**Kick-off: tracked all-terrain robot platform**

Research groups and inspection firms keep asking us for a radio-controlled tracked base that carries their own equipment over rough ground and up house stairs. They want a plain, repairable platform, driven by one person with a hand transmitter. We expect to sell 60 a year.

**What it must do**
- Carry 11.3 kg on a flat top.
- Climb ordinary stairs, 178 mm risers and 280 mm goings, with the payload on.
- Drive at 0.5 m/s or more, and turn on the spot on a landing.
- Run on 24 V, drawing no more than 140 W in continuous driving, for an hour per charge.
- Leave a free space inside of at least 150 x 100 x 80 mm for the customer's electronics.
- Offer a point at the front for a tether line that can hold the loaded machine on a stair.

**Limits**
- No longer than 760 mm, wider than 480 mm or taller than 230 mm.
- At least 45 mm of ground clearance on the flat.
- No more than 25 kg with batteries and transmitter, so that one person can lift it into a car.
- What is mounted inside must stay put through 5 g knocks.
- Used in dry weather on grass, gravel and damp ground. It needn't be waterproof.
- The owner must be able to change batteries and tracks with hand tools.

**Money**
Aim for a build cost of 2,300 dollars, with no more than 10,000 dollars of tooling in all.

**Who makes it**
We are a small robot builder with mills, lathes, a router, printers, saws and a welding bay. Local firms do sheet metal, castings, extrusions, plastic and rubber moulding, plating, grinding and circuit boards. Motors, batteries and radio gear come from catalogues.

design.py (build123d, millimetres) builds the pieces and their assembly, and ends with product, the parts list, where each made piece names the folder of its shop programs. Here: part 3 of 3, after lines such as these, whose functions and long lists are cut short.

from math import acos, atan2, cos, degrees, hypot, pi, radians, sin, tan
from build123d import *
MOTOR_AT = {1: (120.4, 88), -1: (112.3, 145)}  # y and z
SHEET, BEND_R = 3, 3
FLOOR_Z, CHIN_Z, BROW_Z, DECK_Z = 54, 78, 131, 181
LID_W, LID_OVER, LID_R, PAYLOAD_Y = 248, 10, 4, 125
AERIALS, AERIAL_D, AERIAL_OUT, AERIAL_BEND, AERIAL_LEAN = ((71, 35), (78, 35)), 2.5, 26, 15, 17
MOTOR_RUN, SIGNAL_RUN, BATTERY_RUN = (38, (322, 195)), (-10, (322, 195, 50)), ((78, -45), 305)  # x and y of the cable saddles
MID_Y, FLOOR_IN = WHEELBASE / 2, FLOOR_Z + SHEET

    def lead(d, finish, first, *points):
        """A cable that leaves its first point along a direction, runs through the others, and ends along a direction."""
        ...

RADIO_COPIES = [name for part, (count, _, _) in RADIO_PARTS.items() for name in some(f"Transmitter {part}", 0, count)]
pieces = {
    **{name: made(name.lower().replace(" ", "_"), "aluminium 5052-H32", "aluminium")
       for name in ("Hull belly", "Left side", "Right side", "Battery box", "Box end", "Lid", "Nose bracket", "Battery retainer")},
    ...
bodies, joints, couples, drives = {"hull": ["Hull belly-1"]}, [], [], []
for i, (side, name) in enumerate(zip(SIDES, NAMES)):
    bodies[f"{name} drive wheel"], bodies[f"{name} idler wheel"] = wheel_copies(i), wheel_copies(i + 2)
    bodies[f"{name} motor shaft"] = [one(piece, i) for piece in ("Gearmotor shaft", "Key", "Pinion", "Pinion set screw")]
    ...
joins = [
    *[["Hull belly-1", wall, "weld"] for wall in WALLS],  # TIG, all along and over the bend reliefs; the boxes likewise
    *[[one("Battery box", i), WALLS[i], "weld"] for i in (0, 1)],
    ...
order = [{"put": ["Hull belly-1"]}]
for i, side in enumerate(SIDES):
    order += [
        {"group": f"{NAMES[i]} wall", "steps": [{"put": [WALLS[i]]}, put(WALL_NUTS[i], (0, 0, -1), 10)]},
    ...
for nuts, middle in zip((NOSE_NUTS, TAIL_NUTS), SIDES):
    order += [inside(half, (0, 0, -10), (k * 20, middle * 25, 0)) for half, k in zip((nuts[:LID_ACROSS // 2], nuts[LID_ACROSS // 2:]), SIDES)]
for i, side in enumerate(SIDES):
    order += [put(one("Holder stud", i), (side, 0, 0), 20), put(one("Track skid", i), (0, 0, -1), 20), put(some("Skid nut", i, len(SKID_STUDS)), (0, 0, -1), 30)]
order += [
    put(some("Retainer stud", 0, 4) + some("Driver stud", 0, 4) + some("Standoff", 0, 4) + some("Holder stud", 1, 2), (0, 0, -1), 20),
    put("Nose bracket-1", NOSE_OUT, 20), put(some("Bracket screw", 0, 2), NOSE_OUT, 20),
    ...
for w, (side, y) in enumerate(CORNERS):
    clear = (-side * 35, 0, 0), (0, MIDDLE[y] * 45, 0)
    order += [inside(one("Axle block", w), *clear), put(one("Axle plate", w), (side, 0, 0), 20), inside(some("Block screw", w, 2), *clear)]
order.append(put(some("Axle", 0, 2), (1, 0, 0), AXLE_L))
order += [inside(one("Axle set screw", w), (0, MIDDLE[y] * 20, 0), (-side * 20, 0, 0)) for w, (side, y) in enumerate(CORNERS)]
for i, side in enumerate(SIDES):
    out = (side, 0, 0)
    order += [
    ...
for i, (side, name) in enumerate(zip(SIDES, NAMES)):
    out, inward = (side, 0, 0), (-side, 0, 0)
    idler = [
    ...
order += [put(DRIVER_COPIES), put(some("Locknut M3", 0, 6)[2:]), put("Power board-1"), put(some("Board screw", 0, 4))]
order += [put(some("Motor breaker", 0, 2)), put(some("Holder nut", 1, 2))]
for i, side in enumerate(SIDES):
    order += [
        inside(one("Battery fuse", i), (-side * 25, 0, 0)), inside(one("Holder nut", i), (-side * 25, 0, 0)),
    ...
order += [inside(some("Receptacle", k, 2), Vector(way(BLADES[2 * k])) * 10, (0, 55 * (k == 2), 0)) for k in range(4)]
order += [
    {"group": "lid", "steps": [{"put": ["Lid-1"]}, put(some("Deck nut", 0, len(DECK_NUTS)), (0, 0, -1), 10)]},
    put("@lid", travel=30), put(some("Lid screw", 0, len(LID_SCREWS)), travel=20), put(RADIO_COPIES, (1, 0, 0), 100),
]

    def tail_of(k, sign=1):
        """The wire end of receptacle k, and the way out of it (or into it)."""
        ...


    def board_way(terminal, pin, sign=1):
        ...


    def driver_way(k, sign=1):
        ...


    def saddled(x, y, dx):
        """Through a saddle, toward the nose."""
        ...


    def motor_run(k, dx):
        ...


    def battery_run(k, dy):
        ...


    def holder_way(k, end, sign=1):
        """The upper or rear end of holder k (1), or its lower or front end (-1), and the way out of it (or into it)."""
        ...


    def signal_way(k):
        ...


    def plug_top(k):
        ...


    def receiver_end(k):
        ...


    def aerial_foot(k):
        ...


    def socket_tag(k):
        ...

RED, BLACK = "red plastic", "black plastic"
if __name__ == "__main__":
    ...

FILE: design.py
    # Rails: 24 V battery, two 12.8 V 7 Ah lithium iron phosphate in series, each with a 30 A fuse in the lead from its plus blade, to board J1; 20 A fuse F1;
    #   J2 to the main switch, which cuts both drives; 24 V switched, 5.8 A rated and 18 A peak, from J3 to the driver;
    #   with the switch or F1 open, diode D2 returns what the motors generate to the battery and holds that rail within 0.6 V of it;
    #   lithium iron phosphate charger 29.2 V 2 A, socket to J4, diode D1 and 5 A fuse F2; 5 V 1 A from the driver's regulator to the receiver, 0.1 A.
    # Left motor: driver M1, limited to 9 A (the motor's peak torque) and 22 V, two 2 mm2 leads, one through a 6 A thermal breaker, which carries
    #   a turn or a flight of stairs (5.7 A) and opens within about a minute on a blocked track. Right motor: driver M2, alike.
    # Battery, switch and driver leads are 3.3 mm2.
    # Receiver: throttle and steering to driver S1 and S2 by two three-wire leads, each drawn as one cable to its signal terminal
    # Aerials: one coaxial lead each, from the receiver.
    # There are no brakes, encoders, sensors or fans.
    cables = [
        lead(3, RED, tail_of(0), (70, 318, 101), (78, 338, 138), (102, 347, 157), holder_way(0, 1, -1)),
        lead(3, RED, holder_way(0, -1), (114, 338, 70), (104, 313, 62), *battery_run(0, 2), (38, 303, 70), (-10, 303, 68), *battery_run(1, -2), tail_of(3, -1)),
        lead(3, RED, tail_of(2), (-72, 323, 139), (-84, 340, 152), (-104, 348, 155), holder_way(1, 1, -1)),
        lead(3, RED, holder_way(1, -1), (-108, 351, 74), (-86, 356, 68), board_way("J1", 1, -1)),
        lead(3, BLACK, tail_of(1), (45, 309, 112), (5, 308, 76), *battery_run(1, 2), (-67, 326, 63), board_way("J1", 2, -1)),
        lead(3, RED, board_way("J2", 1), (-24, 449, 84), (-4, 461, 112), tail_of(8, -1)),
        lead(3, RED, board_way("J2", 2), (-36, 449, 84), (-21, 461, 112), tail_of(9, -1)),
        lead(3, RED, board_way("J3", 1), (-16, 352, 75), (42, 346, 77), driver_way(3, -1)),
        lead(3, BLACK, board_way("J3", 2), (-8, 360, 73), (38, 354, 74), driver_way(2, -1)),
        lead(1.6, RED, socket_tag(0), (-68, 504, 90), (-67, 460, 78), board_way("J4", 1, -1)),
        lead(1.6, BLACK, socket_tag(1), (-73, 504, 90), (-77, 460, 78), board_way("J4", 2, -1)),
        lead(2.4, RED, driver_way(0), *motor_run(0, -4.8), holder_way(2, 1, -1)),
        lead(2.4, RED, holder_way(2, -1), *motor_run(1, -4.8), (16, 164, 70), (-62, 161, 78), (-84, 158, 81), (-92, 147, 84), (-85, 137, 87), tail_of(4, -1)),
        lead(2.4, BLACK, driver_way(1), *motor_run(0, -1.6), *motor_run(1, -1.6), (22, 159, 76), (-74, 165, 87), (-104, 132, 91), tail_of(5, -1)),
        lead(2.4, BLACK, driver_way(4), (54, 346, 63), *motor_run(0, 1.6), *motor_run(1, 1.6), (54, 162, 80), (82, 152, 120), (90, 136, 141), tail_of(6, -1)),
        lead(2.4, RED, driver_way(5), (60, 345, 62), *motor_run(0, 4.8), holder_way(3, 1, -1)),
        lead(2.4, RED, holder_way(3, -1), *motor_run(1, 4.8), (60, 166, 78), (90, 152, 118), (100, 116, 140), tail_of(7, -1)),
        *[lead(1.3, "orange plastic", signal_way(k), (36 + 2 * k, 478 + 4 * k, 66), (13 - 4 * k, 462, 62), (13 - 4 * k, 372, 60),
               *[point for y in SIGNAL_RUN[1][:2] for point in saddled(SIGNAL_RUN[0], y, 2 - 4 * k)],
               *[(SIGNAL_RUN[0] + 2 - 4 * k, MOTOR_AT[1][0] + dy, FLOOR_IN + 1.5) for dy in (25, -25)], *saddled(SIGNAL_RUN[0], SIGNAL_RUN[1][2], 2 - 4 * k),
               (14 - 4 * k, -8, 78), plug_top(1 - k)) for k in (0, 1)],
        *[lead(1.2, "grey plastic", aerial_foot(k), (x + 6, -26, 130), (x + 12, -42, 112 - 8 * k), receiver_end(k)) for k, (x, _) in enumerate(AERIALS)],
    ]

    product = {
        "name": "LT2 tracked all-terrain robot platform",
        "yearly": 60,
        "pieces": pieces,
        "bodies": bodies,
        "joins": joins,
        "joints": joints,
        "couples": couples,
        "drives": drives,
        # The payload rides over the motors: further back it rears the robot over on stairs. Risers over 150 mm are mounted without it.
        "tools": [{"on": "Lid-1", "at": [0, PAYLOAD_Y, DECK_Z + SHEET], "payload_kg": 11.3}],
        "carries": [{"on": ["Lid-1"], "newtons": 111}],
        "beside": RADIO_COPIES,
        # The drive wheels roll on the tracks' lower runs, 12 mm above the floor
        "rolls": {"along": [0, -1, 0], "wheels": [["left drive", "Drive core-1"], ["right drive", "Drive core-2"]]},
        "order": order,
        "cables": cables,
        "show": [
            {"move": {"roll": 700}, "seconds": 2},
            {"move": {"roll": -350}, "seconds": 2.6},
            {"move": {"roll": 0}, "seconds": 1.4},
        ],
        "spec": {"grams": 18600, "volts": 24, "watts": 140, "run_hours": 1},
    }
